# Sidewalk food delivery robot

## Who and why
We are a start-up delivering hot meals for town restaurants. We need robots working with real customers this season, and we will learn from them and repair them ourselves.

## What it is
A small wheeled robot that runs on pavements and cycle paths with food in a locked box.

## Cargo
- Payload 35 kg.
- Takes 400 mm square pizza boxes lying flat, stacked 200 mm high; at least 40 litres.
- Meals still above 60 °C after 30 minutes.
- The food space can be washed at a sink.
- The customer opens it one-handed after unlocking by phone. It withstands a 1,000 N pull at its free edge, and staff can open it with a flat battery.

## Driving
- 12 km/h on pavements, 20 km/h on cycle paths.
- Climbs and holds on 12% ramps, and turns on the spot.
- Survives fully loaded drops off 100 mm kerbs.
- If power fails at 20 km/h, it stops within 6 m on level ground.
- Anyone nearby can stop it by hand, whatever its software does.
- An 8-hour shift on one charge; recharged overnight in 10 hours.

## Size and mass
- At most 800 mm long and 800 mm wide, so that people can pass.
- Loading edge no higher than 700 mm.
- Visible above low cars: top between 1.2 and 1.6 m.
- Ground clearance at least 90 mm.
- Under 45 kg empty, for two people to lift.

## Environment
- Rain, spray and road salt, −10 to 35 °C.

## Volume and service
- 30 a year.
- Battery and electronics can be reached with hand tools, without breaking any bond.

## Design

**1. The kerb sets the structure**

I allow 32 kg for the empty robot, so 67 kg loaded. A 250 mm tyre has 38 mm of section above its rim. If it stops a 100 mm drop in 24 mm, with the force rising evenly, the peak is 2 × (100 + 24) / 24 = 10.3 g. That is 67 × 9.81 × 10.3 / 4 = 1,690 N a wheel, and 3,540 N from the cargo alone.

**2. Four driven wheels, no steering**

- Two driven wheels with castors would turn more easily, but small castors catch on kerbs and grates. Steered wheels need linkages and room to swing.
- I drive all four wheels and steer by speed difference. With friction of 0.7, turning on the spot takes 0.7 × 657 N × 0.195 m = 90 N m. At 0.322 m from the centreline that is 8.7 N m a wheel.
- A 12% ramp asks (78 + 10) N × 0.125 m / 4 = 2.8 N m. Bought 10 inch hub motors give 4 N m continuously and 12 at peak, so no gearbox or chain is needed. At 425 rpm they run at 20 km/h.
- Each hub holds an 8 N m brake that springs apply and current lifts. Four give 32 / 0.125 = 256 N. The pieces add up to 37.5 kg, or 72.5 loaded, which makes 3.5 m/s²: 4.4 m from 20 km/h, about 4.5 with the wheels' inertia.

**3. Wheels beside the body, food above the batteries**

Wheels tucked under the 538 mm body would bring the motor covers in to 205 mm from the centreline. The power units reach 244. So the track is 644 mm and the equipment bay keeps the body's full width. The battery and power units lie low in the tray, with the food above them.

**4. Wheel loads go into a welded frame**

- A folded sheet box alone would hang each wheel on a fold. Instead, two 6061-T6 channels, 73 × 46 × 4, cross the tray under a frame of 20 mm tube.
- The wheel acts 65.5 mm outside the sill: 1,690 × 65.5 / 4,180 mm³ = 26 MPa.
- The flanges see more beside the seat welds. In 6063 channels of 70 × 40 × 2.5, with 2,050 mm³, they would see an estimated 79 MPa, and 2 × 79 × 1.08 = 171 if two wheels take the whole drop at the 37.5 kg that the pieces add up to. Welding softens 6063 to a yield of about 65. 6061-T6 keeps over 100 there, and the larger section brings the two-wheel landing down to 171 × 2,050 / 4,180 = 84 MPa.
- A milled 6061 clamp draws the axle's flat up against the tray under the beam. Its four M8 screws thread into a seat welded to both flanges. Two dowels, 52 mm apart, set the toe.
- The axle is weakest at the clamp's edge, where it has both a flat and a bore: 1,690 × 60 / 312 mm³ = 325 MPa, against 750 for the hardened steel. If two wheels take the whole drop it is 650.

**5. A loose tub on a heated floor**

- Lined walls would have seams to scrub. One vacuum-formed polypropylene tub lifts out for washing. It is about 420 × 408 mm inside at the floor and 260 deep, some 47 litres.
- It stands only on the floor. Its flange floats 6 mm above the rim, so no tolerance is shared between two seats.
- The floor is 1.2 mm aluminium on four bonded ribs, with three 20 W heater pads between them. Two 20 × 30 rails on edge carry it, at an estimated 126 MPa in the kerb drop. The side rails that hold their ends would alone see about 125 MPa, at welds that yield at 65. How much the tray's bonded wall takes off them is still to be worked out.
- Roughly 0.86 m² of box at 2 W/m²K loses 1.7 W/K, so 60 W holds the box about 35 K above the street. The meal's own heat must do the rest.

**6. A top lid that one hand can open**

- A side door would need a sill and room beside the robot. A top lid lets a stack be lifted straight out. It hinges at the tail, because the mast stands close in front of it.
- A 150 N gas spring takes about 5.8 of the lid's 7.5 N m when shut and lifts it from about 10°. A telescopic stay stops it at 100°. A 100 N push on the open edge puts 100 × 629 / 119 = 530 N in the stay, which holds 1,500. But the same push, 1.17 m up, tips the empty robot backwards: 117 N m against 37.5 × 9.81 × 0.195 = 72. Before release, stay and gas spring must let the lid give way well below 60 N at its edge. Still to be worked out are a stay that lets go and can be set again, a gas spring with the stroke to follow, and where the lid then comes to rest, clear of the stop button.
- The plastic skin is too soft to anchor these loads, so a welded 6061 frame inside the lid takes hinges, stays and striker.
- A 1,000 N pull at the front edge is 1,000 × 629 / 589 = 1,070 N at the latch, rated 1,500. A keyed lock in the tail releases it by Bowden cable.
- A hollow seal, squeezed from 15 to 11 mm, lands outside the tub's flange, so rain reaches neither tub nor gap.

**7. Power, stopping and leads**

- The 36 V, 24 Ah pack holds 864 Wh. The motors draw at most 4 × 10 = 40 A, under the 50 A main fuse.
- The stop button feeds contactor and brakes through a self-holding relay. Pressing it cuts the drives and applies the brakes; releasing it starts nothing. It sits on the tail, inside the lid's overhang.
- Motor leads leave through hollow axles, rise in a trough of the clamp and enter through glands. No cable crosses the hinge. Leads to the nose have loops that let it stand 150 mm off while plugged in.
- A 14 mm mast lifts both antennas and makes the robot visible.

**8. Processes for thirty a year**

Injection moulds would delay the first units and hardly be used. So:

- Sawn and welded: frame, beams and lid frame. The axle clamps' holes are drilled after welding.
- Laser-cut: aluminium tray, bulkhead and plates, some folded; flat ASA and acrylic panels; foam.
- Vacuum-formed: nose, front bar and lid skin in ASA, and the tub in PP. Their sides have 3° of draft, and openings are routed or drilled.
- Printed: PA12 ducts, blocks, latch well and mast socket; resin eyes, mouth and lid window.
- Milled, turned or bent: clamps, spacers, bushes and striker.
- Bought: wheels, battery, controllers, converters, computer, cameras, latch, hinges, gas spring and stay.

**9. Assembly and service**

1. Weld and drill the frame; set its rivet nuts.
2. Fasten the power units into the tray, lower the frame in, rivet and bond it.
3. Fit glands, wheels and clamps.
4. Fit the bulkhead with the front bar, then carrier, latch and mast socket.
5. Build the nose on the bench, plug it in and screw it on from inside.
6. Fit mast, panels, insulation and rim.
7. Lower in filters, battery, heated floor and tub.
8. Hang the lid and set the striker.

For service, the tub lifts out by hand and bares the filter drawers. Eight screws free the floor above battery and power units. The wall insulation peels off its tape to bare the nose screws; mast and filter drawers come out before the nose.

**10. Check against the brief**

| Target | Verdict |
|---|---|
| Length, width | Met: 691 mm; 714 mm over the tyre valves, of 800 each |
| Loading edge, top | Met: tub's edge 556 mm, of 700; mast 1,369 mm, between 1,200 and 1,600 |
| Clearance | Met: 105 mm under the axle clamps, 131 under the tray, for the 90 asked |
| Mass | Met on estimate, to be weighed. The pieces add up to about 37.5 kg of the 45 allowed, not 32, which raises wheel stresses by 8% |
| Boxes, volume | Met: some 47 litres for 40, 260 mm deep for a 200 mm stack, and at least 4 mm to spare at each side of a 400 mm box, which rests about 1 mm up on the tub's foot radius |
| Washable food space | Met: the tub lifts out whole, 464 × 452 × 261 mm |
| 60 °C after 30 minutes | To be tested. At −10 °C the pads hold the box at only 25 °C; 60 °C would take 1.7 × 70 = 119 W. The smallest meal's cooling must be worked out first, and heat or foam added if it falls short |
| One-handed opening, flat-battery release | To be tested. Missed for the open lid: about 60 N at its edge tips the empty robot |
| 1,000 N pull | To be tested: the latch is rated for it, the skin's bonds are unproven, and their stress must be worked out |
| Speed, ramp, turning | Met on calculation at 72.5 kg: 425 rpm for 20 km/h, 3.0 of 4 N m on the ramp, where the brakes hold 256 N against 85, and 9.4 of 12 N m to turn |
| Payload, kerb drop | 35 kg at rest is met: 126 / 10.3 = 12 MPa in the floor rails, against 65 at their welds. The drop is to be tested. On calculation, a two-wheel landing at 37.5 kg takes the beam flanges beside the seat welds to 84 MPa, against a yield of over 100. The same landing takes the axle to about 700 of 750 MPa, and past it if the tyre gives 22 mm instead of 24, so the hubs need a stronger axle. The side rails need a deeper section if the tray's wall relieves their welds too little |
| Stop within 6 m | To be tested: 4.5 m on calculation, which leaves the brakes 1.5 / 5.56 = 0.27 s to close, but the rear tyres unload under braking and may slide |
| Manual stop | Provided on the tail; circuit to be tested, and reach from ahead of the robot. If that fails, the nose needs a second button |
| 8-hour shift | To be tested in mild weather: computer, modem and cameras take 21 W, lamps, eyes, fans, contactor and brakes about 27 and driving about 50, which gives 8.8 h with almost nothing left for heat. Missed in hard cold: 60 W of full heat leaves 5.5 h |
| Overnight charge | Met with the pack as drawn: 24 Ah / 5 A = 4.8 h of the 10, plus the taper. To be checked for the larger one: 35 Ah takes 7 h plus the taper, and its reserve for the cold adds to that |
| Weather | To be tested |
| Service access | Met for the battery and the nose. To be tested for the power units: some of their nuts lie under the glued foam border or a floor rail and need a spanner from the side. If that fails, the border must become taped pieces that lift out |

The winter shift is the trade-off I would revisit first. A larger pack costs mass that the axles feel. Still, it must grow to at least (98 + 60) × 8 / 36 = 35 Ah, plus what the cold takes from its cells. That adds 1.6 kg or more, brings the axle to about 720 MPa in a two-wheel landing and needs room among the power units. Still to be worked out are the cells' loss at −10 °C, the pack's size that follows from it, and new places for the units and cables around it.

The model that follows has neither the larger pack nor the stronger axle, nor a lid that gives way. I hold back its release until all three are put right and the open points above are settled.

design.py (build123d, millimetres) builds the pieces and their assembly, and ends with product, the parts list, where each made piece names the folder of its shop programs. Its other words: bodies: what moves as one, the first standing still; joins: how the copies of a body hold; joints: a tree, each at 0 in the pose drawn; after: joints that move first; holds_by: the pair that keeps a setting, or hand, or load; stops: copies that meet at the end of a range; loops: pins that close a linkage; rolls: how it runs on the floor; cables: drawn only; order: each copy with the way it comes from, and how far; show: about six seconds of the product at work; along: threaded on before the wire is fixed; carries: the load of its use; yearly: how many are made in a year; spec: the ratings, loads, sizes and flows of such a product; aside: pushed off its place meanwhile; drives: what moves each axis; tools: tool points with their payload. Part 1 of 4:

FILE: design.py
"""Sidewalk food delivery robot: four hub motors under a heated, locking box. The nose is at -x, its right side at +y."""

import functools
import math

from build123d import *


# ---------------------------------------------------------------- Wheels
WHEEL_R = 125  # tyre 10 x 2.125
TYRE_W = 54
BEAD_R = 76  # 6 inch bead seat
RIM_R = 87
WHEELBASE = 390
TRACK = 644
SPOKE_PAIRS, SPOKE_W, SPOKE_PHASE = 6, 5, 12
SPOKE_PATH = ((22, 15), (54, 16.5), (73, 6))  # radius, and degrees off the middle of the pair
HUB_CAP_R = 17.5
TREAD_BLOCKS = 36
STATOR_SLOTS = 27
MAGNETS = 30
AXLE_D = 16
AXLE_FLAT = 6  # from the axis
AXLE_REACH = 115  # from the middle of the tyre
CLAMP = (64, 50, 25)
CLAMP_Y = 237
CLAMP_GAP = 1  # left for the screws to draw up
CLAMP_GROOVE = AXLE_FLAT + AXLE_D / 2 - CLAMP_GAP
CLAMP_WING = 12.5  # the screw heads lie under its wings, beside the keel
CLAMP_HOLES = [(x, y) for x in (-22, 22) for y in (-15, 15)]
CLAMP_PIN, CLAMP_PIN_L, CLAMP_PIN_DEPTH, CLAMP_PIN_Y = 5, 12, 9, -17  # it stands in a hole of the axle
DOWEL_D, DOWEL_L, CLAMP_DOWELS = 5, 20, [(-26, 0), (26, 0)]  # ISO 2338; they set the wheel's toe within 0.25 degrees
DOWEL_TIGHT, DOWEL_SLIP, DOWEL_CLEAR, DOWEL_ROOM = 4.98, 5.1, 6.5, 4  # holes in clamp, beam, and tray and seat; depth in the seat
CLAMP_DRAIN, CLAMP_DRAIN_YS, CLAMP_WEEP = 8, (-36, -52), 3  # through the trough's floor, and under the spring pin
GUARD_W, GUARD_REACH, GUARD_FOOT, GUARD_R = 30, 64, 8, 8  # the clamp's keel, and its nose under the motor lead
SEAT = (63, 50, 15)  # between the beam's flanges, with a weld gap of 1 a side

# ---------------------------------------------------------------- Frame
TUBE, TUBE_WALL, STOUT_WALL = 20, 1.5, 2  # sills and floor rails have the stout wall
BEAM = (73, 528, 46, 4)  # channel: width, length, height, wall; 84 MPa beside the seats' welds if two wheels take a loaded drop off a 100 mm kerb
SHEET, BEND_R, BRACKET_T = 1.5, 2, 2
BULKHEAD, TAIL, BODY_HALF, RIM_TOP = -235, 289, 269, 549  # outer faces of the box
TRAY_PLAY, TRAY_BOND_W = 1, 10  # a side between frame and tray; adhesive is injected once the frame is in
TRAY_INSIDE = BODY_HALF - SHEET
FRAME_FRONT, FRAME_REAR, FRAME_HALF, FRAME_TOP = BULKHEAD + SHEET, TAIL - SHEET, TRAY_INSIDE - TRAY_PLAY, RIM_TOP - SHEET
FRAME_MID = (FRAME_FRONT + FRAME_REAR) / 2
BELLY = WHEEL_R + AXLE_FLAT  # underside of the tray
FLOOR = BELLY + SHEET
SILL_Z = FLOOR + BEAM[2] + TUBE / 2
MID_Z = 248
TOP_Z = FRAME_TOP - TUBE / 2
RAIL_Y = FRAME_HALF - TUBE / 2
POST_XS = (FRAME_FRONT + TUBE / 2, FRAME_REAR - TUBE / 2)
POST_FOOT = SILL_Z + TUBE / 2
SILL_L = FRAME_REAR - FRAME_FRONT
POST_L = FRAME_TOP - POST_FOOT
SIDE_RAIL_L = SILL_L - 2 * TUBE
CROSS_RAIL_L = 2 * (FRAME_HALF - TUBE)
TUB_X = 20  # the middle of tub and cargo floor
FLOOR_RAIL_XS, FLOOR_RAIL_H = (TUB_X - 122, TUB_X + 122), 30  # on edge; 126 MPa in the kerb drop
FLOOR_RAIL_TOP = MID_Z - TUBE / 2 + FLOOR_RAIL_H
BEARER_L, BEARER_RIVETS = WHEELBASE - BEAM[0], (-120, 0, 120)
POST_RIVET_ZS = (225, 300, 410, 515)
RIVET_HOLE, RIVET_CLEAR = 4.1, 4.5  # in the frame, in the sheet
CLEAR = {2.5: 2.7, 3: 3.4, 4: 4.5, 5: 5.5, 6: 6.6, 8: 9}
CLINCH = {4: (5.4, 7.9, 2)}  # hole, body, height
RIVET_NUT = {4: (6, 9, 1, 11, 4.5), 5: (7, 10, 1, 13, 5.5)}  # hole, head, its height, length, thread
LOCK_NUT = {4: (7, 3.2, 6.6, 5)}  # across flats, hexagon, collar, height
SHIM = (4.3, 12, 0.5)  # on a rivet nut's head it fills a plastic panel, so that the screw clamps metal
SHIM_HOLE = SHIM[1] + 1
STANDOFF_D, STANDOFF_L = 4.2, 8

# ---------------------------------------------------------------- Tray and what it carries
GLAND_Y, GLAND_D, GLAND_BOSS = 185, 20, (32, 32, 12)  # M20 x 1.5; the motor's plug passes its bore
BEAM_LEAD_HOLE, TRAY_LEAD_HOLE = 25, 34  # their edges stand back from the bend of the motor's lead
BATTERY = (145, 220, 75)
BATTERY_SOCKET_L, BATTERY_SOCKETS = 8, {"main": (-1, -60, 200), "key": (-1, 60, 180), "charge": (1, 60, 185)}  # end, y, z
BATTERY_PAD, BATTERY_PAD_FITTED = 3, 2
BEARER_TOP = FLOOR + TUBE
BATTERY_FOOT = BEARER_TOP + BATTERY_PAD_FITTED
STRAP_W, STRAP_FOOT, STRAP_SCREW_X, STRAP_TAB, STRAP_PLAY = 25, 94, 86, (60, 20), 0.5
STRAP_Y = BATTERY[1] / 2 + STRAP_PLAY - BEND_R - STRAP_W / 2
STRAP_Z = BEARER_TOP + RIVET_NUT[4][2]
STRAP_XS = (FRAME_MID - STRAP_SCREW_X, FRAME_MID + STRAP_SCREW_X)
EAR = 2  # of a bought unit
UNIT_X, UNIT_Y = 118, 200
CONTROLLER = (150, 80, 28)
CONTROLLER_HOLES = [(x, y) for x in (-68, 68) for y in (-30, 30)]
UNIT_HOLES = [(0, -38), (0, 38)]
UNITS = {
    "fuses": (-UNIT_X, UNIT_Y), "contactor": (UNIT_X, UNIT_Y), "12 V": (-UNIT_X, -UNIT_Y), "5 V": (UNIT_X, -UNIT_Y),
    "precharge": (-UNIT_X, 0), "charging": (130, 0), "chopper": (258, 150),
}
UNIT_HEIGHTS = {"fuses": 36, "contactor": 44, "12 V": 32, "5 V": 22, "precharge": 22, "charging": 16, "chopper": 30}
UNIT_STUDS = [(x, side * UNIT_Y + y) for side in (-1, 1) for x, y in CONTROLLER_HOLES] + [(x, y + v) for x, y in UNITS.values() for _, v in UNIT_HOLES]
RELEASE_AT = (70, 190)
CHARGE_AT, CHARGE_HOLE = (-70, 190), 16.2  # GX16
REAR_CAMERA_AT = (20, 222)
REAR_LAMP_Y, REAR_LAMP_Z, REAR_LAMP_PITCH = 185, 222, 56
REAR_LAMP_SCREWS = [(side * REAR_LAMP_Y + k * REAR_LAMP_PITCH / 2, REAR_LAMP_Z) for side in (-1, 1) for k in (-1, 1)]
TRAY_DRAIN, TRAY_DRAINS = 10, [(-70, -135), (-70, 0), (-70, 135), (258, 0)]  # a duckbill valve in each bay between beams and bearers

# ---------------------------------------------------------------- Box
PANEL_BOTTOM = MID_Z + 1
PANEL_HOLE = 5.8  # room round the rivets for the rear panel to grow in the sun
ADVERT = (510, 288, 0.5)
SKIRT = (316, 100, 0.5)
SKIRT_AT = (32, 196)
STOP_AT, STOP_HOLE, STOP_PLATE_W, STOP_PLATE_FOOT = (70, 495), 22.3, 70, 28  # high on the tail, within the lid's overhang
STOP_LEAD_X = 262
FOAM = 10  # the walls' is foil-faced, with still air on both sides
WALL_FOOT, WALL_HEAD = MID_Z + TUBE / 2, FRAME_TOP - TUBE
WALL_FOAM_H, WALL_FOAM_Z = WALL_HEAD - WALL_FOOT, (WALL_HEAD + WALL_FOOT) / 2
TUB, TUB_WALL, TUB_DRAFT, TUB_PLAY = (450, 438, 28), 1.2, 3, 2  # length, width and corner at the top; it takes 400 mm pizza boxes
TUB_FOOT_R, TUB_LIP_R, TUB_FLANGE = 9, 3, 7
TUB_RISE = 6  # of its flange above the rim: the floor is its only seat, and it may stand 3 higher or lower
TUB_SEAL, TUB_SEAL_GRIP = 3, 1.2  # a dam on the rim that presses on the tub's wall from the side
OPENING = (TUB[0] + 2 * TUB_PLAY, TUB[1] + 2 * TUB_PLAY, TUB[2] + TUB_PLAY)
LID_SEAL, LID_SEAL_FITTED, LID_SEAL_W, LID_SEAL_WALL = 15, 11, 14, 1.2
LID_SEAL_OUT = 16  # its middle from the tub's mouth: it lands on the rim, outside the tub's flange
CARGO_FLOOR = (416, 398, 1.2)  # it lifts out through the rim, with its heaters and insulation
RIB, RIB_WALL, RIB_L, RIB_YS = 15, 1, 370, (-150, -50, 50, 150)  # bonded under it; sheet and ribs stay under 120 MPa in the kerb drop
RIB_ACCESS = 10.5  # the floor's screws lie sunk in the ribs
DECK, DECK_LEAD_HOLE = (432, 414, 20), 24  # its insulation: length, width, corner
SPACER_D, SPACER_L, SPACER_CHAMFER = 16, FOAM, 0.5
SPACERS = [(x, y) for x in FLOOR_RAIL_XS for y in RIB_YS]
SPACER_FOOT = FLOOR_RAIL_TOP + RIVET_NUT[5][2]
RIB_FOOT = SPACER_FOOT + SPACER_L
CARGO_Z = RIB_FOOT + RIB
TUB_FOOT = CARGO_Z + CARGO_FLOOR[2]
TUB_DEPTH = RIM_TOP + TUB_RISE - TUB_FOOT
HEATER, HEATER_YS, HEATER_BOSS = (300, 80, 1.5), (-100, 0, 100), (18, 12)  # one between each two ribs
HEATER_SOCKET, HEATER_SOCKET_Y = (40, 18, 12), -52
THERMOSTAT_X, THERMISTOR_AT = -40, (TUB_X, -75)

# ---------------------------------------------------------------- Nose
NOSE_SEAL, NOSE_SEAL_FITTED, NOSE_SEAL_W = 4.5, 3, 7
NOSE_BACK = BULKHEAD - NOSE_SEAL_FITTED
NOSE_WALL = 2.5
NOSE_DRAFT = 3  # the flanks lean in to leave the forming tool
NOSE_BOTTOM, NOSE_TOP = 203, 551
BAND, BAND_END = 3, (5, 13)  # the band round the mouth is sunk so far into the flanks, and ends in a step short of the rim
# Sections from the bottom up: height in the middle, height at the rim, depth, half width, flat flank, fullness, and how far the flank is sunk
NOSE_ROWS = [
    (194, 188, 118, BODY_HALF, 34, 2),  # trimmed off
    (208, 216, 118, BODY_HALF, 34, 2),  # bead
    (215, 226, 112, BODY_HALF, 34, 2, BAND),
    (276, 311, 116, BODY_HALF, 45, 2.3, BAND),  # crease under the goggles
    (285, 317, 121, BODY_HALF, 45, 2.7),
    (448, 448, 122, BODY_HALF, 45, 2.8),
    (474, 474, 117, BODY_HALF, 45, 2.3),  # brow
    (522, 528, 117, BODY_HALF, 45, 2.3),
    (528, 535, 114, 268, 45, 2.3),  # slope up to the lid
    (544, 547, 90, 263, 45, 2.3),
    (547, NOSE_TOP, 82, 257, 45, 2.3),
]
BAR_TOP, BAR_LIP = 213, BODY_HALF - NOSE_WALL - 0.5  # its lip laps inside the shell
BAR_ROWS = [
    (133.5, BELLY, 46, 261, 24, 2.3),
    (137, 135, 54, 267, 26, 2.3),
    (150, 146, 72, BODY_HALF, 28, 2.2),
    (170, 168, 98, BODY_HALF, 30, 2.1),
    (195, 195, 115, BODY_HALF, 33, 2),
    (199, 199, 115, BODY_HALF, 33, 2),
    (NOSE_BOTTOM, NOSE_BOTTOM, 112, BAR_LIP, 33, 2),  # joggle
    (220, 226, 105, BAR_LIP, 33, 2, BAND),  # trimmed off
]
GOGGLE_FACE = -366
GOGGLE_CORNERS = [(0, 380, 12), (44, 305, 30), (204, 295, 68), (206, 438, 9)]  # y, z, radius
GOGGLE_RIM, GOGGLE_EDGE, GOGGLE_DRAFT = 3, 5, 8
VISOR = 3
EYE_Y, EYE_Z = 104, 373
EYE_RING, EYE_RING_W, EYE_BREAK = 102, 9, 20
PUPIL_BARS, PUPIL_BAR, PUPIL_PITCH = (22, 38, 46, 46, 38, 22), 4, 7.5
EYE_WINDOW = 109
EYE_BOARD_D, EYE_BOARD_GAP = 104, 12
EYE_POSTS = [(32 * math.cos(math.radians(a)), 32 * math.sin(math.radians(a))) for a in (90, 210, 330)]
EYE_SOCKET = (0, -30)
EYE_BOARD_X = GOGGLE_FACE + NOSE_WALL + EYE_BOARD_GAP
PCB = 1.6
MOUTH_W, MOUTH_TOP, MOUTH_BOTTOM, MOUTH_T = 112, 267, 224, 2
LIPS, LIPS_H, LIPS_SLOPE = 2, 2, 35  # a raised rim round the mouth: its flat, its height, and the slope of its sides
BROW_WINDOW, BROW_Z = (92, 20, 7), 501  # width, height, corner
BROW_X = -355
STEREO = (90, 25, 25)
STEREO_BACK, STEREO_PITCH, STEREO_PLUG = -326, 45, 40
CRADLE_W, CRADLE_T = 120, 4
VENTS, VENT, VENT_PITCH, VENT_AT = 7, (57, 4), 11, (-277, 404)
GRILLE, GRILLE_SLOT, GRILLE_PITCH, SPEAKER_AT = (18, 28, 33, 28, 18), 3, 7.5, (-268, 266)
SPEAKER_SEAL, SPEAKER_GAP, SPEAKER_TURN = 6, 5.5, -2.5  # turned to follow the cheek
CAMERA_D, CAMERA_HOLE, CHEEK_CAMERA_AT = 20, 16.5, (-275, 501)
CAMERA_PLATE = (36, 34, 1)
KEY_AT, KEY_HOLE = (-268, 289), 16.5
SONAR_D, SONAR_X, SONAR_Y, SONAR_Z = 22, -333, 211, 247
SONAR_THREAD, SONAR_HEAD, SONAR_L = 18, 4, 36  # M18 x 1
COLLAR_D, COLLAR_SPIGOT, COLLAR_L = 30, 26, 28
MIC_D, MIC_X = 6, -335
MIC_FLANGE_D, MIC_L = 11, 5
BOND = 0.1  # play round a part that is bonded into a hole
LAMP = (80, 26, 30, 6)  # width, height, depth, corner
LAMP_Z = 185
LAMP_PLACES = [(-316, -222, 28), (-357, 0, 0), (-316, 222, -28)]  # x, y, turn
LAMP_SEAT, LAMP_SCREWS, LAMP_LEAD_HOLE = 3, [(-28, 0), (28, 0)], (30, 12)
BLOCK_Y, BLOCK_ZS = 236, (186, 335, 466)  # the lowest pair carries the front bar
BLOCK_L, BLOCK_H = 27, 20
DRAIN_D, DRAINS = 4, [(-246, -120), (-246, 120)]
HOSE_D, HOSE_OUT = 8, (-250, -140)  # drain of the latch well
FAN, FAN_T, FAN_PITCH, FAN_Y, FAN_GUARD = 60, 15, 50, 228, 2  # the left one blows in, the right one out
FAN_HOLES = [(u, v) for u in (-FAN_PITCH / 2, FAN_PITCH / 2) for v in (-FAN_PITCH / 2, FAN_PITCH / 2)]
DUCT, DUCT_WALL, DUCT_PLATE, DUCT_OPENING = (70, 80), 2, 9, 52
FILTER = (58, 5)
DRAWER_H, DRAWER_T, DRAWER_PLAY, DRAWER_LEAD = 64, 7, 0.2, 1  # it carries the filter, and pulls out into the cargo bay
DRAWER_Z = DUCT_PLATE + DRAWER_PLAY  # from the fan's seat
DRAWER_Y = FAN_Y + DRAWER_Z + DRAWER_T / 2
DRAWER_SLOT = (DRAWER_T + 3, DRAWER_H + 3)  # in the bulkhead
DRAWER_FLANGE, DRAWER_FLANGE_Y, DRAWER_GRIP, DRAWER_SCREW_Y = (32, 72, 2), 230, 10, 222  # width, height, thickness
DRAWER_SCREWS = [(side * DRAWER_SCREW_Y, VENT_AT[1]) for side in (-1, 1)]
DRAWER_NOTCH = (40, 80)  # in the insulation

# ---------------------------------------------------------------- On the bulkhead
BULKHEAD_WINDOWS = [(0, 325, 200, 110), (-180, 325, 84, 110), (180, 325, 84, 110), (-135, 462, 140, 105), (85, 462, 100, 105)]  # y, z, width, height
ENTRY_Z, ENTRY_SLOT = 222, (230, 14)
ENTRY_YS = range(-105, 106, 15)
LEAD_SOCKET, KEY_SOCKET_AT, ANTENNA_SOCKET_AT = (24, 12, 14), (150, ENTRY_Z), (150, 410)
ANTENNA_LEAD, ANTENNA_PLUG, ANTENNA_NOSE, ANTENNA_PITCH = 2.8, (4.5, 12), (3.6, 3), 12  # each lead has a straight MMCX plug of its own
ANTENNA_WAY = 11  # in the mast socket's floor; both plugs pass it side by side
CARRIER, CARRIER_Z = (270, 150), 325
BUFFER_D, BUFFER_L = 15, 15
BUFFERS = [(y, CARRIER_Z + z) for y in (-123, 123) for z in (-61, 61)]
CARRIER_BACK = BULKHEAD - BUFFER_L
BOARD_X = CARRIER_BACK - STANDOFF_L
SAFETY_BOARD, SAFETY_Y = (130, 110), -45
SAFETY_HOLES = [(u, v) for u in (-60, 60) for v in (-50, 50)]
SAFETY_SOCKETS = {
    "supply": (45, -47), "left drives": (30, -47), "heater": (15, -47), "thermistor": (0, -47), "rear lamps": (-15, -47), "contactor": (-30, -47), "right drives": (-45, -47),
    "left eye": (45, 47), "left fan": (30, 47), "latch": (0, 47), "charger": (-16, 47), "right eye": (-30, 47), "right fan": (-45, 47),
    "left sonar": (58, 0), "front lamps": (58, -20), "brakes": (58, -36), "computer": (-58, 30), "right sonar": (-58, 12), "stop": (-58, -12), "precharge": (-58, -32),
}
COMPUTER, COMPUTER_Y, COMPUTER_Z, MODEM_Z = (85, 56), 68, 356, 290
COMPUTER_HOLES = [(u, v) for u in (-29, 29) for v in (-24.5, 24.5)]  # four M2.5 on 58 x 49
SAFETY_POSTS = [(SAFETY_Y - u, CARRIER_Z + v) for u, v in SAFETY_HOLES]
COMPUTER_POSTS = [(COMPUTER_Y - u, z + v) for z in (COMPUTER_Z, MODEM_Z) for u, v in COMPUTER_HOLES]

# ---------------------------------------------------------------- Latch
LATCH_X, LATCH_Z, LATCH_TURN = -275, 505, 35  # the claw's pivot
LATCH_CASE, LATCH_T = ((-32, -23), (30, 39)), 16  # corners from the pivot, thickness
LATCH_HOLES, LATCH_TAPPED = [(-18, -15), (22, -15), (22, 9)], 5
LATCH_BRACKET, LATCH_BRACKET_FOOT, LATCH_BRACKET_MITRES = (65, 10, 68), 468, (13, 30)  # reach, thickness, height on the bulkhead; slopes below and above
LATCH_POST_Y = -(LATCH_T + LATCH_BRACKET[1]) / 2  # the post sees 140 MPa at the latch's 1500 N
LATCH_SCREW_ZS, LATCH_SCREW_DEPTH, LATCH_SCREW_DRILL = (478, 504), 15, (4.2, 17)  # M5: depth of the thread; size and depth of its drill
CLAW_T = 4
STRIKER_D, STRIKER_RISE, STRIKER_SPAN, STRIKER_BEND, STRIKER_H = 5, 27, 32, 8, 37
STRIKER_PLAY = 2.5  # between its bar and the claw's throat; it can be set as far to either side
STRIKER_PLATE, STRIKER_SCREW_XS = (44, 50, 4), (-12, 12)
STRIKER_SLOT, STRIKER_SLOT_X = (30, 50), -268
WELL, WELL_WALL, WELL_FOOT, WELL_LAND = (76, 68), 2, 462, 6
WELL_SEAL, WELL_SEAL_FITTED = 4.5, 3
WELL_PLAY = 0.3  # round the latch bracket
WELL_DRAIN, WELL_SPIGOT = (-244, -20), (4.5, 6.5, 10)  # bore, outside, length
GROMMET_X, GROMMET_D, GROMMET_H, GROMMET_PITCH = -276, 20, 8, 9

# ---------------------------------------------------------------- Lid
LID_FRONT, LID_REAR, LID_HALF, LID_BOW = -315, 322, 274, 800
LID_EDGE, LID_TOP = 553, 608
LID_SHOULDER, LID_FULLNESS, LID_DRAFT = 115, 2.9, 3
LID_CORNERS = (28, 16)  # front, rear
LID_WALL = 2.2
LID_WINDOW, LID_WINDOW_X = (62, 210, 8), 252
HINGE_X, HINGE_Y = 314, 200  # close to the lid's tail, which so stays 25 clear of the rear panel as it opens
HINGE_L, HINGE_LEAF, HINGE_T, HINGE_PIN = 60, 44, 2, 4
HINGE_R = HINGE_PIN / 2 + HINGE_T
HINGE_Z = RIM_TOP + HINGE_R
HINGE_FIXED_YS = [side * HINGE_Y + y for side in (-1, 1) for y in (-21, 21)]
HINGE_MOVING_YS = [side * HINGE_Y + y for side in (-1, 1) for y in (-10, 10)]
LID_UNDER, LID_PANEL = RIM_TOP + LID_SEAL_FITTED, RIVET_NUT[4][2]  # the panel lies flush with the heads of the rivet nuts
PACKER = (30, 40, LID_UNDER - HINGE_Z - HINGE_R)  # between hinge and lid
LID_OPEN = 100
# A welded frame lies over the seal all round, and carries the skin on bonded blocks
LID_TUBE_W = 15
LID_SIDE_Y, LID_FRONT_X = 234, TUB_X - TUB[0] / 2 - LID_SEAL_OUT  # middles of the side and front tubes
LID_FRAME_HALF, LID_FRAME_FRONT = LID_SIDE_Y + LID_TUBE_W / 2, LID_FRONT_X - LID_TUBE_W / 2
LID_RAIL_L, LID_RAIL_W, LID_RAIL_X = 2 * LID_FRAME_HALF, 30, 293  # it backs the hinges' leaves
LID_RAIL_FRONT = LID_RAIL_X - LID_RAIL_W / 2
LID_FRAME_FOOT = LID_UNDER + LID_PANEL
LID_FRAME_Z, LID_FRAME_TOP = LID_FRAME_FOOT + TUBE / 2, LID_FRAME_FOOT + TUBE
LEFT_TUBE_L = LID_RAIL_FRONT - LID_FRAME_FRONT
RIGHT_TUBE_L = LEFT_TUBE_L - TUBE  # it ends on the lid arm
FRONT_TUBE_L = LID_SIDE_Y - LID_TUBE_W / 2 - TUBE / 2
SPINE_L = 575
SPINE_X = LID_RAIL_FRONT - SPINE_L / 2
SADDLE_L, SADDLE_WALL, SADDLE_LIP, SADDLE_XS = 40, 2, 9, (-160, 30)  # on the side tubes
TAIL_BLOCK_L, TAIL_BLOCK_YS, NOSE_BLOCK_L = 60, (-190, 0, 190), 25  # behind the rail, and on the spine's tip
LID_CORE, LID_CORE_AT = (480, 206, 10), (32, 118)
LID_PANEL_HOLE = RIVET_NUT[4][1] + 1
# The gas spring 6/15 lifts the lid on the right, and a telescopic stay stops it on the left; both lie inside the lid, outside the seal
STAY_L, STAY_STROKE, STAY_RESERVE, STAY_FORCE = 265, 100, 8, 150  # the reserve is left of its stroke when the lid is open
STAY_Y, STAY_EYE = 252, 6
CHECK_L, CHECK_STROKE, CHECK_STRIP = 480, 205, (12, 1.5)  # its lever is 120: a push of 100 N on the open lid is 530 N here
CHECK_RIVET, CHECK_RIVETS = 5, (225, 260)  # from the link's eye
CHECK_BOSS, CHECK_BOSS_HOLE = 12, 12.2
LUG_T, LUG_END = 10, 10  # flat bar as wide as the tubes; from the tapped hole to its end
STAY_FRAME_Z = RIM_TOP + 13
STAY_ARM = Vector(LID_RAIL_FRONT - TUBE / 2 - HINGE_X, 0, 27)  # the pivots on the lid, from the hinge
CHECK_ARM = Vector(-140, 0, LID_FRAME_Z - HINGE_Z)


def stay_pivots(arm, y, length):
    """On the lid and on the frame, for a stay that is so long when the lid is open."""
    hinge = Vector(HINGE_X, y, HINGE_Z)
    raised = hinge + arm.rotate(Axis.Y, LID_OPEN)
    return hinge + arm, Vector(round(raised.X - math.sqrt(length**2 - (raised.Z - STAY_FRAME_Z) ** 2) + 0.05, 1), y, STAY_FRAME_Z)


STAY_LID, STAY_FRAME = stay_pivots(STAY_ARM, STAY_Y, STAY_L - STAY_RESERVE)
CHECK_LID, CHECK_FRAME = stay_pivots(CHECK_ARM, -STAY_Y, CHECK_L)
BUSH_D, BUSH_JOURNAL, BUSH_NECK = 13, 8, STAY_EYE + 1
BUSH_BORE, BUSH_CHAMFER = 6.1, 0.3
LUG_Y = FRAME_HALF - LUG_T  # the face that carries the bush
BUSH_L, PIN_L = LUG_Y - STAY_Y + BUSH_NECK / 2, STAY_Y - LID_FRAME_HALF + BUSH_NECK / 2
LUG_REACH, ARM_REACH = STAY_FRAME_Z - FRAME_TOP, STAY_LID.Z - LID_FRAME_FOOT  # from the foot to the tapped hole
STAY_SLOT = (20, 19)  # in the lid panel: width, which clears the stay screw's head, and how far it runs on behind the pivot
LID_SCREWS = [(LID_RAIL_X, y) for y in HINGE_MOVING_YS] + [(LATCH_X + x, 0) for x in STRIKER_SCREW_XS]

# ---------------------------------------------------------------- Mast
MAST_X, MAST_Y, MAST_D, MAST_WALL = -316, 164, 14, 2
SOCKET_TOP, SOCKET_DEPTH, SOCKET_W = 520, 80, 24
SOCKET_SCREW_ZS = (446, 508)
MAST_SCREW_Z, MAST_SCREW_L = 466, 80  # its head is drawn tight on the mast post, and its tip stands in a hole of the mast
MAST_SLEEVE, MAST_SLEEVE_FITTED, MAST_SLEEVE_L, MAST_SLEEVE_Z = 2, 1.6, 12, 536
MAST_FOOT = SOCKET_TOP - SOCKET_DEPTH
HEAD_SIDE, HEAD_H, HEAD_T, HEAD_WALL, HEAD_Z, HEAD_TURN = 126, 139, 42, 2.2, 1299, -30
HEAD_GRIP = 32
HEAD_SEAM = 0.4  # left for the screws to squeeze the mast, and filled with sealant
HEAD_SCREWS = [(-13, -50), (13, -50), (-56, 8), (56, 8)]
PATCH, SHELF_Y, SHELF_T = (28, 28, 8), 48, 2  # the satellite antenna and its shelf
MAST_L = round(HEAD_Z - HEAD_H / 2 + HEAD_GRIP + 2 - MAST_FOOT)

UP, DOWN, AHEAD, ASTERN, RIGHT, LEFT = (0, 0, 1), (0, 0, -1), (-1, 0, 0), (1, 0, 0), (0, 1, 0), (0, -1, 0)
ON_BASE = (Align.CENTER, Align.CENTER, Align.MIN)
WHEELS = {"front left": (-1, -1), "front right": (-1, 1), "rear left": (1, -1), "rear right": (1, 1)}

LATCH_FEET = [(LATCH_POST_Y, z) for z in LATCH_SCREW_ZS]
BLOCK_HOLES = [(side * BLOCK_Y, z) for z in BLOCK_ZS for side in (-1, 1)]


# ================================================================ Features that several pieces use
def on(point, z_dir=UP, x_dir=None):
    """The place whose z axis points along z_dir."""
    return Plane(origin=point, x_dir=x_dir, z_dir=z_dir).location


def holes(d, spots):
    """Round holes in the sketch that is being drawn."""
    with BuildSketch(mode=Mode.PRIVATE) as pattern:
        with Locations(*spots):
            Circle(d / 2)
    add(pattern.sketch, mode=Mode.SUBTRACT)


def turned(*profile):
    """A round part from its half section: radius and height."""
    with BuildPart(mode=Mode.PRIVATE) as part:
        with BuildSketch(Plane.XZ):
            Polygon(*profile, align=None)
        revolve(axis=Axis.Z)
    return part.part


def ring(bore, outside, low, high):
    return turned((bore / 2, low), (outside / 2, low), (outside / 2, high), (bore / 2, high))


def flat(width, height, thickness, corner=0, *patterns):
    """A panel on z = 0; each pattern is a hole size and its places."""
    with BuildPart(mode=Mode.PRIVATE) as panel:
        with BuildSketch():
            RectangleRounded(width, height, corner) if corner else Rectangle(width, height)
            for d, spots in patterns:
                holes(d, spots)
        extrude(amount=thickness)
    return panel.part


def flat_frame(outside, inside, thickness, corner, *patterns):
    with BuildPart(mode=Mode.PRIVATE) as frame:
        add(flat(*outside, thickness, corner, *patterns))
        add(flat(*inside, thickness, corner), mode=Mode.SUBTRACT)
    return frame.part


def square_tube(length, d=0, spots=(), width=TUBE, wall=TUBE_WALL, height=TUBE):
    """Frame tube along x, with holes in its +z wall."""
    with BuildPart(mode=Mode.PRIVATE) as tube:
        Box(length, width, height)
        Box(length, width - 2 * wall, height - 2 * wall, mode=Mode.SUBTRACT)
        for x in spots:
            with Locations((x, 0, height / 2)):
                Hole(d / 2, height / 2)
    return tube.part


# ================================================================ Frame
BEAM_BOLTS = [(side * CLAMP_Y + y, x) for side in (-1, 1) for x, y in CLAMP_HOLES]
BEAM_DOWELS = [(side * CLAMP_Y + y, x) for side in (-1, 1) for x, y in CLAMP_DOWELS]
BEAM_GLANDS = [(-GLAND_Y, 0), (GLAND_Y, 0)]
POST_HOLES = [z - POST_FOOT - POST_L / 2 for z in POST_RIVET_ZS]
MAST_POST_HOLES = [(z - WALL_FOAM_Z, CLEAR[5], 10.5) for z in SOCKET_SCREW_ZS] + [(MAST_SCREW_Z - WALL_FOAM_Z, CLEAR[6], 15)]  # place, front wall, rear wall
LATCH_POST_HOLES = [(z - WALL_FOAM_Z, CLEAR[5], 10.5) for z in LATCH_SCREW_ZS]


def make_axle_beam():
    width, length, height, wall = BEAM
    with BuildPart() as beam:
        Box(length, width, height, align=ON_BASE)
        with Locations((0, 0, wall)):
            Box(length, width - 2 * wall, height, align=ON_BASE, mode=Mode.SUBTRACT)
        with Locations(*BEAM_BOLTS):
            Hole(CLEAR[8] / 2)
        with Locations(*BEAM_DOWELS):
            Hole(DOWEL_SLIP / 2)
        with Locations(*BEAM_GLANDS):
            Hole(BEAM_LEAD_HOLE / 2)
    return beam.part


def make_gland_boss():
    """Welded into the beam over the motor lead's hole, and tapped M20 x 1.5."""
    return flat(*GLAND_BOSS, 0, (GLAND_D, [(0, 0)]))


def make_battery_bearer():
    """It keeps the pack off the tray's floor and takes a grounding. Rivet nuts for the straps above, rivets of the tray below."""
    with BuildPart() as bearer:
        add(square_tube(BEARER_L, RIVET_NUT[4][0], STRAP_XS))
        with Locations(*[on((x, 0, -TUBE / 2), DOWN) for x in BEARER_RIVETS]):
            Hole(RIVET_HOLE / 2, TUBE / 2)
    return bearer.part


def make_stop_plate():
    """It hangs from the hinge rail and backs the rear panel behind the stop button."""
    with BuildPart() as plate:
        with BuildSketch() as outline:
            with Locations((0, -STOP_PLATE_FOOT)):
                Rectangle(STOP_PLATE_W, FRAME_TOP - TUBE - STOP_AT[1] + STOP_PLATE_FOOT, align=(Align.CENTER, Align.MIN))
            fillet(outline.vertices().group_by(Axis.Y)[0], 10)
            holes(STOP_HOLE, [(0, 0)])
        extrude(amount=BRACKET_T)
    return plate.part


def make_sill():
    return square_tube(SILL_L, wall=STOUT_WALL)


def make_post():
    return square_tube(POST_L, RIVET_HOLE, POST_HOLES)


def make_side_rail():
    return square_tube(SIDE_RAIL_L)


def backing_post(screws):
    """It backs the bulkhead. Screws go in through its rear wall and bear on its front wall."""
    with BuildPart(mode=Mode.PRIVATE) as post:
        add(square_tube(WALL_FOAM_H))
        for x, screw, tool in screws:
            with Locations((x, 0, TUBE / 2)):
                CounterBoreHole(screw / 2, tool / 2, TUBE / 2)
    return post.part


def make_mast_post():
    return backing_post(MAST_POST_HOLES)


def make_latch_post():
    return backing_post(LATCH_POST_HOLES)


def make_cross_rail():
    return square_tube(CROSS_RAIL_L)


def make_hinge_rail():
    return square_tube(CROSS_RAIL_L, RIVET_NUT[4][0], HINGE_FIXED_YS)


def make_floor_rail():
    return square_tube(CROSS_RAIL_L, RIVET_NUT[5][0], RIB_YS, wall=STOUT_WALL, height=FLOOR_RAIL_H)


def make_axle_seat():
    """The nut plate inside the beam, tapped M8. It is welded to both flanges, and carries the wheel's load to them."""
    with BuildPart() as seat:
        Box(*SEAT, align=ON_BASE)
        with Locations(*CLAMP_HOLES):
            Hole(8 / 2)
        with Locations(*CLAMP_DOWELS):
            add(turned((0, 0), (DOWEL_CLEAR / 2, 0), (DOWEL_CLEAR / 2, DOWEL_ROOM), (0, DOWEL_ROOM + 0.3 * DOWEL_CLEAR)), mode=Mode.SUBTRACT)
    return seat.part


def clamp_outline():
    with BuildSketch(mode=Mode.PRIVATE) as outline:
        Rectangle(*CLAMP[:2])
        Rectangle(GUARD_W, GUARD_REACH, align=(Align.CENTER, Align.MAX))
        fillet([outline.vertices().sort_by_distance((side * GUARD_W / 2, -CLAMP[1] / 2, 0))[0] for side in (-1, 1)], GUARD_R)
    return outline.sketch


def make_axle_clamp():
    """Its groove presses the motor axle's flat up against the beam, and runs on at -y as a drained trough under the motor's lead."""
    floor, trough = CLAMP[2] - CLAMP_GROOVE, GLAND_Y - CLAMP_Y
    with BuildPart() as clamp:
        extrude(clamp_outline(), amount=CLAMP[2])
        with Locations((0, -CLAMP[1] / 2, 0)):
            Box(CLAMP[0], GUARD_REACH, GUARD_FOOT, align=(Align.CENTER, Align.MAX, Align.MIN), mode=Mode.SUBTRACT)
        with BuildSketch(Plane.XZ.offset(-trough), mode=Mode.PRIVATE) as groove:
            with Locations((0, floor + AXLE_D)):
                SlotCenterToCenter(AXLE_D, AXLE_D, rotation=90)
        extrude(groove.sketch, amount=CLAMP[1] - trough, dir=RIGHT, mode=Mode.SUBTRACT)
        revolve(groove.sketch.split(Plane.YZ, Keep.TOP), Axis((0, trough, 0), DOWN), 180, mode=Mode.SUBTRACT)
        with GridLocations(GUARD_W + CLAMP[0], 0, 2, 1):
            Box(CLAMP[0], 2 * GUARD_REACH, CLAMP[2] - CLAMP_WING, align=ON_BASE, mode=Mode.SUBTRACT)
        with Locations((0, CLAMP_PIN_Y, CLAMP[2])):
            CounterBoreHole(CLAMP_WEEP / 2, CLAMP_PIN / 2, CLAMP_GROOVE + CLAMP_PIN_DEPTH)
        with Locations(*[(0, y) for y in CLAMP_DRAIN_YS]):
            Hole(CLAMP_DRAIN / 2)
        with Locations(*CLAMP_HOLES):
            Hole(CLEAR[8] / 2)
        with Locations(*CLAMP_DOWELS):
            Hole(DOWEL_TIGHT / 2)
    return clamp.part


# ================================================================ Tray and bulkhead
TRAY_RIVETS = [(x, side * STRAP_Y) for side in (-1, 1) for x in BEARER_RIVETS]


def make_tray():
    outer_r, relief = BEND_R + SHEET, 2
    flat_half, flat_rear, wall_foot = BODY_HALF - outer_r, TAIL - outer_r, BELLY + outer_r
    with BuildPart() as tray:
        with BuildSketch(Plane.XY.offset(BELLY)):
            Polygon((FRAME_FRONT, -flat_half), (flat_rear, -flat_half), (flat_rear, flat_half), (FRAME_FRONT, flat_half), align=None)
            for x in (-WHEELBASE / 2, WHEELBASE / 2):
                holes(CLEAR[8], [(x + u, y) for y, u in BEAM_BOLTS])
                holes(DOWEL_CLEAR, [(x + u, y) for y, u in BEAM_DOWELS])
                holes(TRAY_LEAD_HOLE, [(x, y) for y, _ in BEAM_GLANDS])
            holes(RIVET_CLEAR, TRAY_RIVETS)
            holes(4, UNIT_STUDS)
            holes(TRAY_DRAIN, TRAY_DRAINS)
        extrude(amount=SHEET)
        for side in (-1, 1):
            bend = Plane((FRAME_FRONT, side * flat_half, wall_foot), (0, side, 0), (side, 0, 0))
            with BuildSketch(bend):
                Polygon((0, -outer_r), (outer_r, -outer_r), (outer_r, 0), (0, 0), align=None)
                Circle(outer_r, mode=Mode.INTERSECT)
                Circle(BEND_R, mode=Mode.SUBTRACT)
            extrude(amount=flat_rear - FRAME_FRONT, dir=ASTERN)
            with BuildSketch(Plane.XZ.offset(-side * TRAY_INSIDE)):
                Polygon((FRAME_FRONT, wall_foot), (flat_rear, wall_foot), (flat_rear, wall_foot + relief), (TAIL, wall_foot + relief), (TAIL, MID_Z), (FRAME_FRONT, MID_Z), align=None)
            extrude(amount=SHEET, dir=(0, side, 0))
        with BuildSketch(Plane((flat_rear, flat_half, wall_foot), ASTERN, LEFT)):
            Polygon((0, -outer_r), (outer_r, -outer_r), (outer_r, 0), (0, 0), align=None)
            Circle(outer_r, mode=Mode.INTERSECT)
            Circle(BEND_R, mode=Mode.SUBTRACT)
        extrude(amount=2 * flat_half)
        with BuildSketch(Plane.YZ.offset(FRAME_REAR)):
            right = [(flat_half, wall_foot), (flat_half, wall_foot + relief), (TRAY_INSIDE - 0.5, wall_foot + relief), (TRAY_INSIDE - 0.5, MID_Z)]
            Polygon(*right, *[(-y, z) for y, z in right[::-1]], align=None)
            holes(RIVET_CLEAR, [(-RAIL_Y, POST_RIVET_ZS[0]), (RAIL_Y, POST_RIVET_ZS[0])])
            holes(KEY_HOLE, [RELEASE_AT])
            holes(CHARGE_HOLE, [CHARGE_AT])
            holes(CAMERA_HOLE, [REAR_CAMERA_AT])
            holes(CLINCH[4][0], REAR_LAMP_SCREWS)
            holes(12, [(-REAR_LAMP_Y, REAR_LAMP_Z), (REAR_LAMP_Y, REAR_LAMP_Z)])
        extrude(amount=SHEET)
    return tray.part


def make_bulkhead():
    with BuildPart() as bulkhead:
        with BuildSketch(Plane.YZ.offset(BULKHEAD)):
            with Locations((0, (BELLY + NOSE_TOP) / 2)):
                RectangleRounded(2 * BODY_HALF, NOSE_TOP - BELLY, 3)
            with Locations((0, ENTRY_Z)):
                RectangleRounded(*ENTRY_SLOT, 4, mode=Mode.SUBTRACT)
            for y, z, width, height in BULKHEAD_WINDOWS:
                with Locations((y, z)):
                    RectangleRounded(width, height, 15, mode=Mode.SUBTRACT)
            holes(RIVET_CLEAR, [(y, z) for y in (-RAIL_Y, RAIL_Y) for z in POST_RIVET_ZS])
            with Locations((-DRAWER_Y, VENT_AT[1]), (DRAWER_Y, VENT_AT[1])):
                RectangleRounded(*DRAWER_SLOT, 2, mode=Mode.SUBTRACT)
            holes(CLINCH[4][0], BUFFERS + DRAWER_SCREWS)
            holes(CLEAR[4], BLOCK_HOLES)
            holes(CLEAR[5], [(MAST_Y, z) for z in SOCKET_SCREW_ZS] + LATCH_FEET)
            holes(CLEAR[6], [(MAST_Y, MAST_SCREW_Z)])
        extrude(amount=SHEET)
    return bulkhead.part


def make_battery_pad():
    return flat(BATTERY[0], TUBE, BATTERY_PAD, 3)


def make_battery_strap():
    """It draws the pack down on its pads; the tab at +y hooks over the pack's end."""
    inner, top = BATTERY[0] / 2 + STRAP_PLAY, BATTERY_FOOT + BATTERY[2] - STRAP_Z
    right = [(STRAP_FOOT, 0), (STRAP_FOOT, SHEET), (inner + SHEET, SHEET), (inner + SHEET, top + SHEET)]
    under = [(inner, top), (inner, 0)]
    with BuildPart() as strap:
        with BuildSketch(Plane.XZ) as section:
            Polygon(*right, *[(-x, z) for x, z in right[::-1] + under[::-1]], *under, align=None)
            for corners, radius in (([right[2], under[0]], BEND_R), ([right[3], under[1]], BEND_R + SHEET)):
                fillet([section.vertices().sort_by_distance((side * x, z, 0))[0] for x, z in corners for side in (-1, 1)], radius)
        extrude(amount=STRAP_W / 2, both=True)
        with BuildSketch(Plane((0, STRAP_W / 2, top - BEND_R), RIGHT, ASTERN)):
            Rectangle(BEND_R + SHEET, BEND_R + SHEET, align=Align.MIN)
            Circle(BEND_R + SHEET, mode=Mode.INTERSECT)
            Circle(BEND_R, mode=Mode.SUBTRACT)
            with Locations((BEND_R, 0)):
                Rectangle(SHEET, STRAP_TAB[1], align=(Align.MIN, Align.MAX))
        extrude(amount=STRAP_TAB[0] / 2, both=True)
        with Locations((-STRAP_SCREW_X, 0, 0), (STRAP_SCREW_X, 0, 0)):
            Hole(CLEAR[4] / 2)
    return strap.part


# ================================================================ Box
def make_side_panel():
    return flat(SILL_L + SHEET, FRAME_TOP - PANEL_BOTTOM, SHEET)


def make_rear_panel():
    middle = (FRAME_TOP + PANEL_BOTTOM) / 2
    rivets = [(y, z - middle) for y in (-RAIL_Y, RAIL_Y) for z in POST_RIVET_ZS[1:]]
    return flat(2 * FRAME_HALF - 0.6, FRAME_TOP - PANEL_BOTTOM, SHEET, 0, (PANEL_HOLE, rivets), (STOP_HOLE, [(STOP_AT[0], STOP_AT[1] - middle)]))


def make_advert_panel():
    return flat(*ADVERT, 2)


def make_skirt_panel():
    return flat(*SKIRT, 2)


def make_rim():
    with BuildPart() as rim:
        with BuildSketch():
            with Locations((SHEET / 2, 0)):
                RectangleRounded(SILL_L + SHEET, 2 * BODY_HALF, 2)
            with Locations((TUB_X - FRAME_MID, 0)):
                RectangleRounded(*OPENING, mode=Mode.SUBTRACT)
            with Locations(*[(pivot.X - FRAME_MID, math.copysign(LUG_Y - 3 + TUBE, pivot.Y)) for pivot in (CHECK_FRAME, STAY_FRAME)]):
                RectangleRounded(TUBE + 6, 2 * TUBE, 3, mode=Mode.SUBTRACT)  # round the stays' lugs and their welds, filled with sealant
            holes(SHIM_HOLE, [(POST_XS[1] - FRAME_MID, y) for y in HINGE_FIXED_YS])
        extrude(amount=SHEET)
    return rim.part


def make_lid_gasket():
    """A hollow D section, joined into a ring. It sticks under the lid's frame and bears on the rim, so that no rain reaches the gap round the tub."""
    length, width = (size + 2 * LID_SEAL_OUT for size in TUB[:2])
    with BuildPart() as gasket:
        with BuildSketch(mode=Mode.PRIVATE) as path:
            RectangleRounded(length, width, TUB[2] + LID_SEAL_OUT)
        with BuildSketch(Plane.XZ):
            for wall, mode in ((0, Mode.ADD), (LID_SEAL_WALL, Mode.SUBTRACT)):
                with BuildSketch(mode=mode) as section:
                    with Locations((length / 2, LID_SEAL / 2)):
                        Rectangle(LID_SEAL_W - 2 * wall, LID_SEAL - 2 * wall)
                    fillet(section.vertices().group_by(Axis.Y)[-1], LID_SEAL_W / 2 - 0.5 - wall)
        sweep(path=path.sketch.wire())
    return gasket.part


def make_side_insulation():
    return flat(SIDE_RAIL_L, WALL_HEAD - FLOOR_RAIL_TOP, FOAM, 5)


FRONT_FOAM_W = CROSS_RAIL_L / 2 + LATCH_POST_Y - TUBE / 2
MIDDLE_FOAM_W = MAST_Y - LATCH_POST_Y - TUBE
CORNER_FOAM_W = CROSS_RAIL_L / 2 - MAST_Y - TUBE / 2

def notched_insulation(width, side):
    """Its edge at that side is notched round the flange of a filter drawer."""
    with BuildPart(mode=Mode.PRIVATE) as panel:
        with BuildSketch():
            RectangleRounded(width, WALL_FOAM_H, 5)
            with Locations((-side * width / 2, VENT_AT[1] - WALL_FOAM_Z)):
                RectangleRounded(2 * DRAWER_NOTCH[0], DRAWER_NOTCH[1], 3, mode=Mode.SUBTRACT)
        extrude(amount=FOAM)
    return panel.part


def make_front_insulation():
    return notched_insulation(FRONT_FOAM_W, -1)


def make_middle_insulation():
    return flat(MIDDLE_FOAM_W, WALL_FOAM_H, FOAM, 5)


def make_corner_insulation():
    return notched_insulation(CORNER_FOAM_W, 1)


def make_rear_insulation():
    return flat(CROSS_RAIL_L, WALL_FOAM_H, FOAM, 5, (40, [(-STOP_AT[0], STOP_AT[1] - WALL_FOAM_Z)]))


def in_box(spots):
    return [(x - TUB_X, y) for x, y in spots]


def make_floor_insulation():
    """A border that stays in the frame; the deck insulation fills it."""
    with BuildPart() as border:
        with BuildSketch():
            RectangleRounded(SIDE_RAIL_L, CROSS_RAIL_L, 3)
            with Locations((TUB_X - FRAME_MID, 0)):
                RectangleRounded(DECK[0] + 2, DECK[1] + 2, DECK[2] + 1, mode=Mode.SUBTRACT)
            with Locations((STOP_LEAD_X + 5 - FRAME_MID, STOP_AT[0])):
                SlotOverall(16, 6, mode=Mode.SUBTRACT)  # for the stop button's lead
        extrude(amount=FOAM)
    return border.part


def make_deck_insulation():
    leads = [(THERMOSTAT_X, y) for y in HEATER_YS] + [THERMISTOR_AT]
    return flat(*DECK[:2], FOAM, DECK[2], (SPACER_D + 1, in_box(SPACERS)), (DECK_LEAD_HOLE, in_box(leads)))


def tub_body(wall=0):
    """The solid inside the tub's outer face or, with wall, its room. It widens into the flange at the top."""
    top = TUB_DEPTH + wall
    with BuildPart(mode=Mode.PRIVATE) as body:
        with BuildSketch(Plane.XY.offset(top)):
            RectangleRounded(TUB[0] - 2 * wall, TUB[1] - 2 * wall, TUB[2] - wall)
        extrude(amount=-TUB_DEPTH, taper=TUB_DRAFT)
        fillet(body.edges().group_by(Axis.Z)[0], TUB_FOOT_R - wall)
        mouth = body.faces().sort_by(Axis.Z)[-1].edges()
        with Locations((0, 0, top)):
            Box(TUB[0] + 4 * TUB_FLANGE, TUB[1] + 4 * TUB_FLANGE, 10, align=ON_BASE)
        fillet([body.edges().sort_by_distance(edge.center())[0] for edge in mouth], TUB_LIP_R + wall)
    return body.part


def tub_flange():
    with BuildSketch(mode=Mode.PRIVATE) as outline:
        RectangleRounded(TUB[0] + 2 * TUB_FLANGE, TUB[1] + 2 * TUB_FLANGE, TUB[2] + TUB_FLANGE)
    return outline.sketch


def make_tub():
    """The food's room, watertight and in one piece. It stands on the heated floor alone, and lifts out by hand to be washed."""
    with BuildPart() as tub:
        extrude(tub_flange(), amount=TUB_DEPTH + TUB_WALL)
        add(tub_body(), mode=Mode.INTERSECT)
        add(tub_body(TUB_WALL), mode=Mode.SUBTRACT)
    return tub.part


def make_tub_gasket():
    """On the rim, under the tub's flange but clear of it. It wipes the tub's wall at any height, and dams drips while the lid is open."""
    with BuildPart() as gasket:
        with BuildSketch():
            add(tub_flange())
            RectangleRounded(TUB[0] - 2 * TUB_SEAL_GRIP, TUB[1] - 2 * TUB_SEAL_GRIP, TUB[2] - TUB_SEAL_GRIP, mode=Mode.SUBTRACT)
        extrude(amount=TUB_SEAL)
    return gasket.part


def make_cargo_floor():
    return flat(*CARGO_FLOOR, 12, (RIB_ACCESS, in_box(SPACERS)))


RIB_HOLES = [x - TUB_X for x in FLOOR_RAIL_XS]


def make_floor_rib():
    """The screws go in through its upper wall and bear on its lower one."""
    with BuildPart() as rib:
        add(square_tube(RIB_L, width=RIB, wall=RIB_WALL, height=RIB))
        with Locations(*[(x, 0, RIB / 2) for x in RIB_HOLES]):
            CounterBoreHole(CLEAR[5] / 2, RIB_ACCESS / 2, RIB / 2)
    return rib.part


def make_floor_spacer():
    with BuildPart() as spacer:
        Cylinder(SPACER_D / 2, SPACER_L, align=ON_BASE)
        chamfer(spacer.edges().filter_by(GeomType.CIRCLE).group_by(Axis.Z)[-1], SPACER_CHAMFER)
        Hole(CLEAR[5] / 2)
    return spacer.part


# ================================================================ Nose
def nose_section(z_mid, z_rim, depth, half, flank, fullness, sunk=0):
    """Points of one section: from behind the left rim, along the flat flank and round the front to the right."""
    lean, points = math.tan(math.radians(NOSE_DRAFT)), []
    turns = [math.pi / 2 * k / 10 for k in range(10)]
    spots = [(flank + (depth - flank) * math.cos(t) ** (2 / fullness), math.sin(t) ** (2 / fullness), sunk) for t in turns]
    for reach, share, inset in [*spots, (flank, 1, sunk), (BAND_END[1], 1, sunk), (BAND_END[0], 1, 0), (-10, 1, 0)]:
        points.append(Vector(NOSE_BACK - reach, (half - inset - lean * reach) * share, z_rim + (z_mid - z_rim) * reach / depth))
    return [Vector(p.X, -p.Y, p.Z) for p in points[:0:-1]] + points


def inside_of(grid, wall):
    """The same sections one wall further in, mitred at each crease."""
    inner = []
    for i, row in enumerate(grid):
        cap = (row[0] - row[-1]).cross(row[len(row) // 2] - row[0]).normalized()
        cap *= math.copysign(1, cap.Z) * (1 if i else -1)
        points = []
        for k, p in enumerate(row):
            along = row[1] - row[0] if k < 4 else row[-1] - row[-2] if k > len(row) - 5 else (row[k + 1] - p).normalized() + (p - row[k - 1]).normalized()
            below = (p - grid[i - 1][k]).cross(along).normalized() if i else cap
            above = (grid[i + 1][k] - p).cross(along).normalized() if i < len(grid) - 1 else cap
            points.append(p - (below + above) * (wall / (1 + below.dot(above))))
        inner.append(points)
    return inner


def nose_body(rows, wall=0):
    """The solid inside the outer skin or, with wall, the room inside the shell. Both run on behind the rim."""
    grid, wires = [nose_section(*row) for row in rows], []
    for p in inside_of(grid, wall) if wall else grid:
        step = (p[4] - p[3]).length
        front = Edge.make_spline(p[3:-3], [(p[3] - p[2]).normalized() * step, (p[-3] - p[-4]).normalized() * step], parameters=list(range(len(p) - 6)), scale=False)
        wires.append(Wire([*[Edge.make_line(p[k], p[k + 1]) for k in range(3)], front, *[Edge.make_line(p[k], p[k + 1]) for k in range(-4, 0)]]))
    return Solid.make_loft(wires, ruled=True)


def flank(x, z, side, wall=0):
    """A point on the flat side of the nose, or so far inside it, and the way out there."""
    lean = math.radians(NOSE_DRAFT)
    y = BODY_HALF - (NOSE_BACK - x) * math.tan(lean) - wall / math.cos(lean)
    return Vector(x, side * y, z), Vector(-math.sin(lean), side * math.cos(lean), 0)


def goggle_outline(grow=0):
    """The goggle panel in y and z, grown all round."""
    corners = GOGGLE_CORNERS + [(-y, z, r) for y, z, r in GOGGLE_CORNERS[:0:-1]]
    with BuildSketch(mode=Mode.PRIVATE) as outline:
        Polygon(*[c[:2] for c in corners], align=None)
        if grow:
            offset(amount=grow, kind=Kind.INTERSECTION)
        for y, z, radius in corners:
            fillet(outline.vertices().sort_by_distance((y, z, 0))[0], radius + grow if y else max(radius - grow, 2))
    return outline.sketch


def goggle_boss(wall=0):
    """The raised goggles, with a rounded edge and drafted sides."""
    radius, height = GOGGLE_EDGE - wall, 45
    steps = [(GOGGLE_EDGE - radius * math.cos(a), GOGGLE_RIM + radius * math.sin(a)) for a in map(math.radians, (0, 27, 55, 90 - GOGGLE_DRAFT))]
    steps.append((steps[-1][0] + height, steps[-1][1] + height * math.tan(math.radians(GOGGLE_DRAFT))))
    return Solid.make_loft([(Plane.YZ.offset(GOGGLE_FACE + back) * goggle_outline(grow)).face().outer_wire() for back, grow in steps], ruled=True)


def mouth_outline(grow=0):
    """The mouth in y and z, grown all round."""
    corner = 8
    half, top, bottom, side = MOUTH_W / 2 + grow, MOUTH_TOP + grow, MOUTH_BOTTOM - grow, MOUTH_TOP - corner - 1
    lip, cheek = MOUTH_W / 2 - corner, Vector(MOUTH_W / 2 - 16, MOUTH_BOTTOM + 11) + Vector(grow, 0).rotate(Axis.Z, -55)
    with BuildSketch(mode=Mode.PRIVATE) as outline:
        with BuildLine():
            ThreePointArc((-lip, top), (0, top - 4), (lip, top))
            RadiusArc((lip, top), (half, side), corner + grow)
            Spline((half, side), cheek, (0, bottom), (-cheek.X, cheek.Y), (-half, side), tangents=((0, -1), (0, 1)))
            RadiusArc((-half, side), (-lip, top), corner + grow)
        make_face()
    return outline.sketch


def lips_boss(wall=0):
    """The raised pad that carries the mouth. It leans with the band that it stands on."""
    foot, top = (Vector(NOSE_BACK - depth, 0, z) for z, _, depth, *_ in NOSE_ROWS[2:4])
    slope, lean = math.radians(LIPS_SLOPE), (top - foot).normalized()
    face = Plane(foot - lean * foot.Z, RIGHT, Vector(RIGHT).cross(lean)).offset(-LIPS_H)
    steps = [(back, LIPS + back / math.tan(slope) - wall / math.sin(slope)) for back in (wall - 0.5, wall + 2.5 * LIPS_H)]
    pad = Solid.make_loft([(face.offset(back) * mouth_outline(grow)).face().outer_wire() for back, grow in steps], ruled=True)
    return pad & nose_body(NOSE_ROWS, wall - LIPS_H)


@functools.cache
def nose_skin(wall=0):
    return nose_body(NOSE_ROWS, wall) + goggle_boss(wall) + lips_boss(wall)


GRILLE_SLOTS = [(length, SPEAKER_AT[1] + GRILLE_PITCH * (k - 2)) for k, length in enumerate(GRILLE)]


def face_openings():
    with BuildSketch(Plane.YZ.offset(-300), mode=Mode.PRIVATE) as openings:
        with Locations((-EYE_Y, EYE_Z), (EYE_Y, EYE_Z)):
            Circle(EYE_WINDOW / 2)
        with Locations((-SONAR_Y, SONAR_Z), (SONAR_Y, SONAR_Z)):
            Circle(COLLAR_SPIGOT / 2 + BOND)
        with Locations((0, BROW_Z)):
            RectangleRounded(*BROW_WINDOW)
    return openings.sketch


def cheek_ports():
    """Cameras and key switch, square to the flanks: the place on the skin, the way out, and the hole."""
    return [(*flank(*CHEEK_CAMERA_AT, side), CAMERA_HOLE) for side in (-1, 1)] + [(*flank(*KEY_AT, 1, BAND), KEY_HOLE)]


def microphone_port():
    """On the slope up to the lid, and square to it."""
    foot, top = (Vector(NOSE_BACK - depth, 0, z) for z, _, depth, *_ in NOSE_ROWS[-3:-1])
    return foot + (top - foot) * (MIC_X - foot.X) / (top.X - foot.X), (top - foot).cross(Vector(RIGHT)).normalized(), MIC_D + 2 * BOND


def cheek_slots(side):
    with BuildSketch(Plane.XZ.offset(-side * 230), mode=Mode.PRIVATE) as slots:
        with Locations(VENT_AT):
            with GridLocations(0, VENT_PITCH, 1, VENTS):
                SlotOverall(*VENT)
        for length, z in GRILLE_SLOTS if side < 0 else ():
            with Locations((SPEAKER_AT[0], z)):
                SlotOverall(length, GRILLE_SLOT)
    return slots.sketch


def top_openings():
    with BuildSketch(Plane.XY.offset(525), mode=Mode.PRIVATE) as openings:
        with Locations((MAST_X, MAST_Y)):
            Circle(MAST_D / 2 + MAST_SLEEVE_FITTED)
        with Locations((STRIKER_SLOT_X, 0)):
            RectangleRounded(*STRIKER_SLOT, 6)
    return openings.sketch


def make_nose_shell():
    with BuildPart() as shell:
        add(nose_skin())
        split(bisect_by=Plane.YZ.offset(NOSE_BACK), keep=Keep.BOTTOM)
        split(bisect_by=Plane.XY.offset(NOSE_BOTTOM))
        add(nose_skin(NOSE_WALL), mode=Mode.SUBTRACT)
        extrude(face_openings(), amount=100, dir=AHEAD, mode=Mode.SUBTRACT)
        for side in (-1, 1):
            extrude(cheek_slots(side), amount=50, dir=(0, side, 0), mode=Mode.SUBTRACT)
        for point, way, d in [*cheek_ports(), microphone_port()]:
            with Locations(on(point, way)):
                Hole(d / 2, 10)
        extrude(top_openings(), amount=40, dir=UP, mode=Mode.SUBTRACT)
    return shell.part
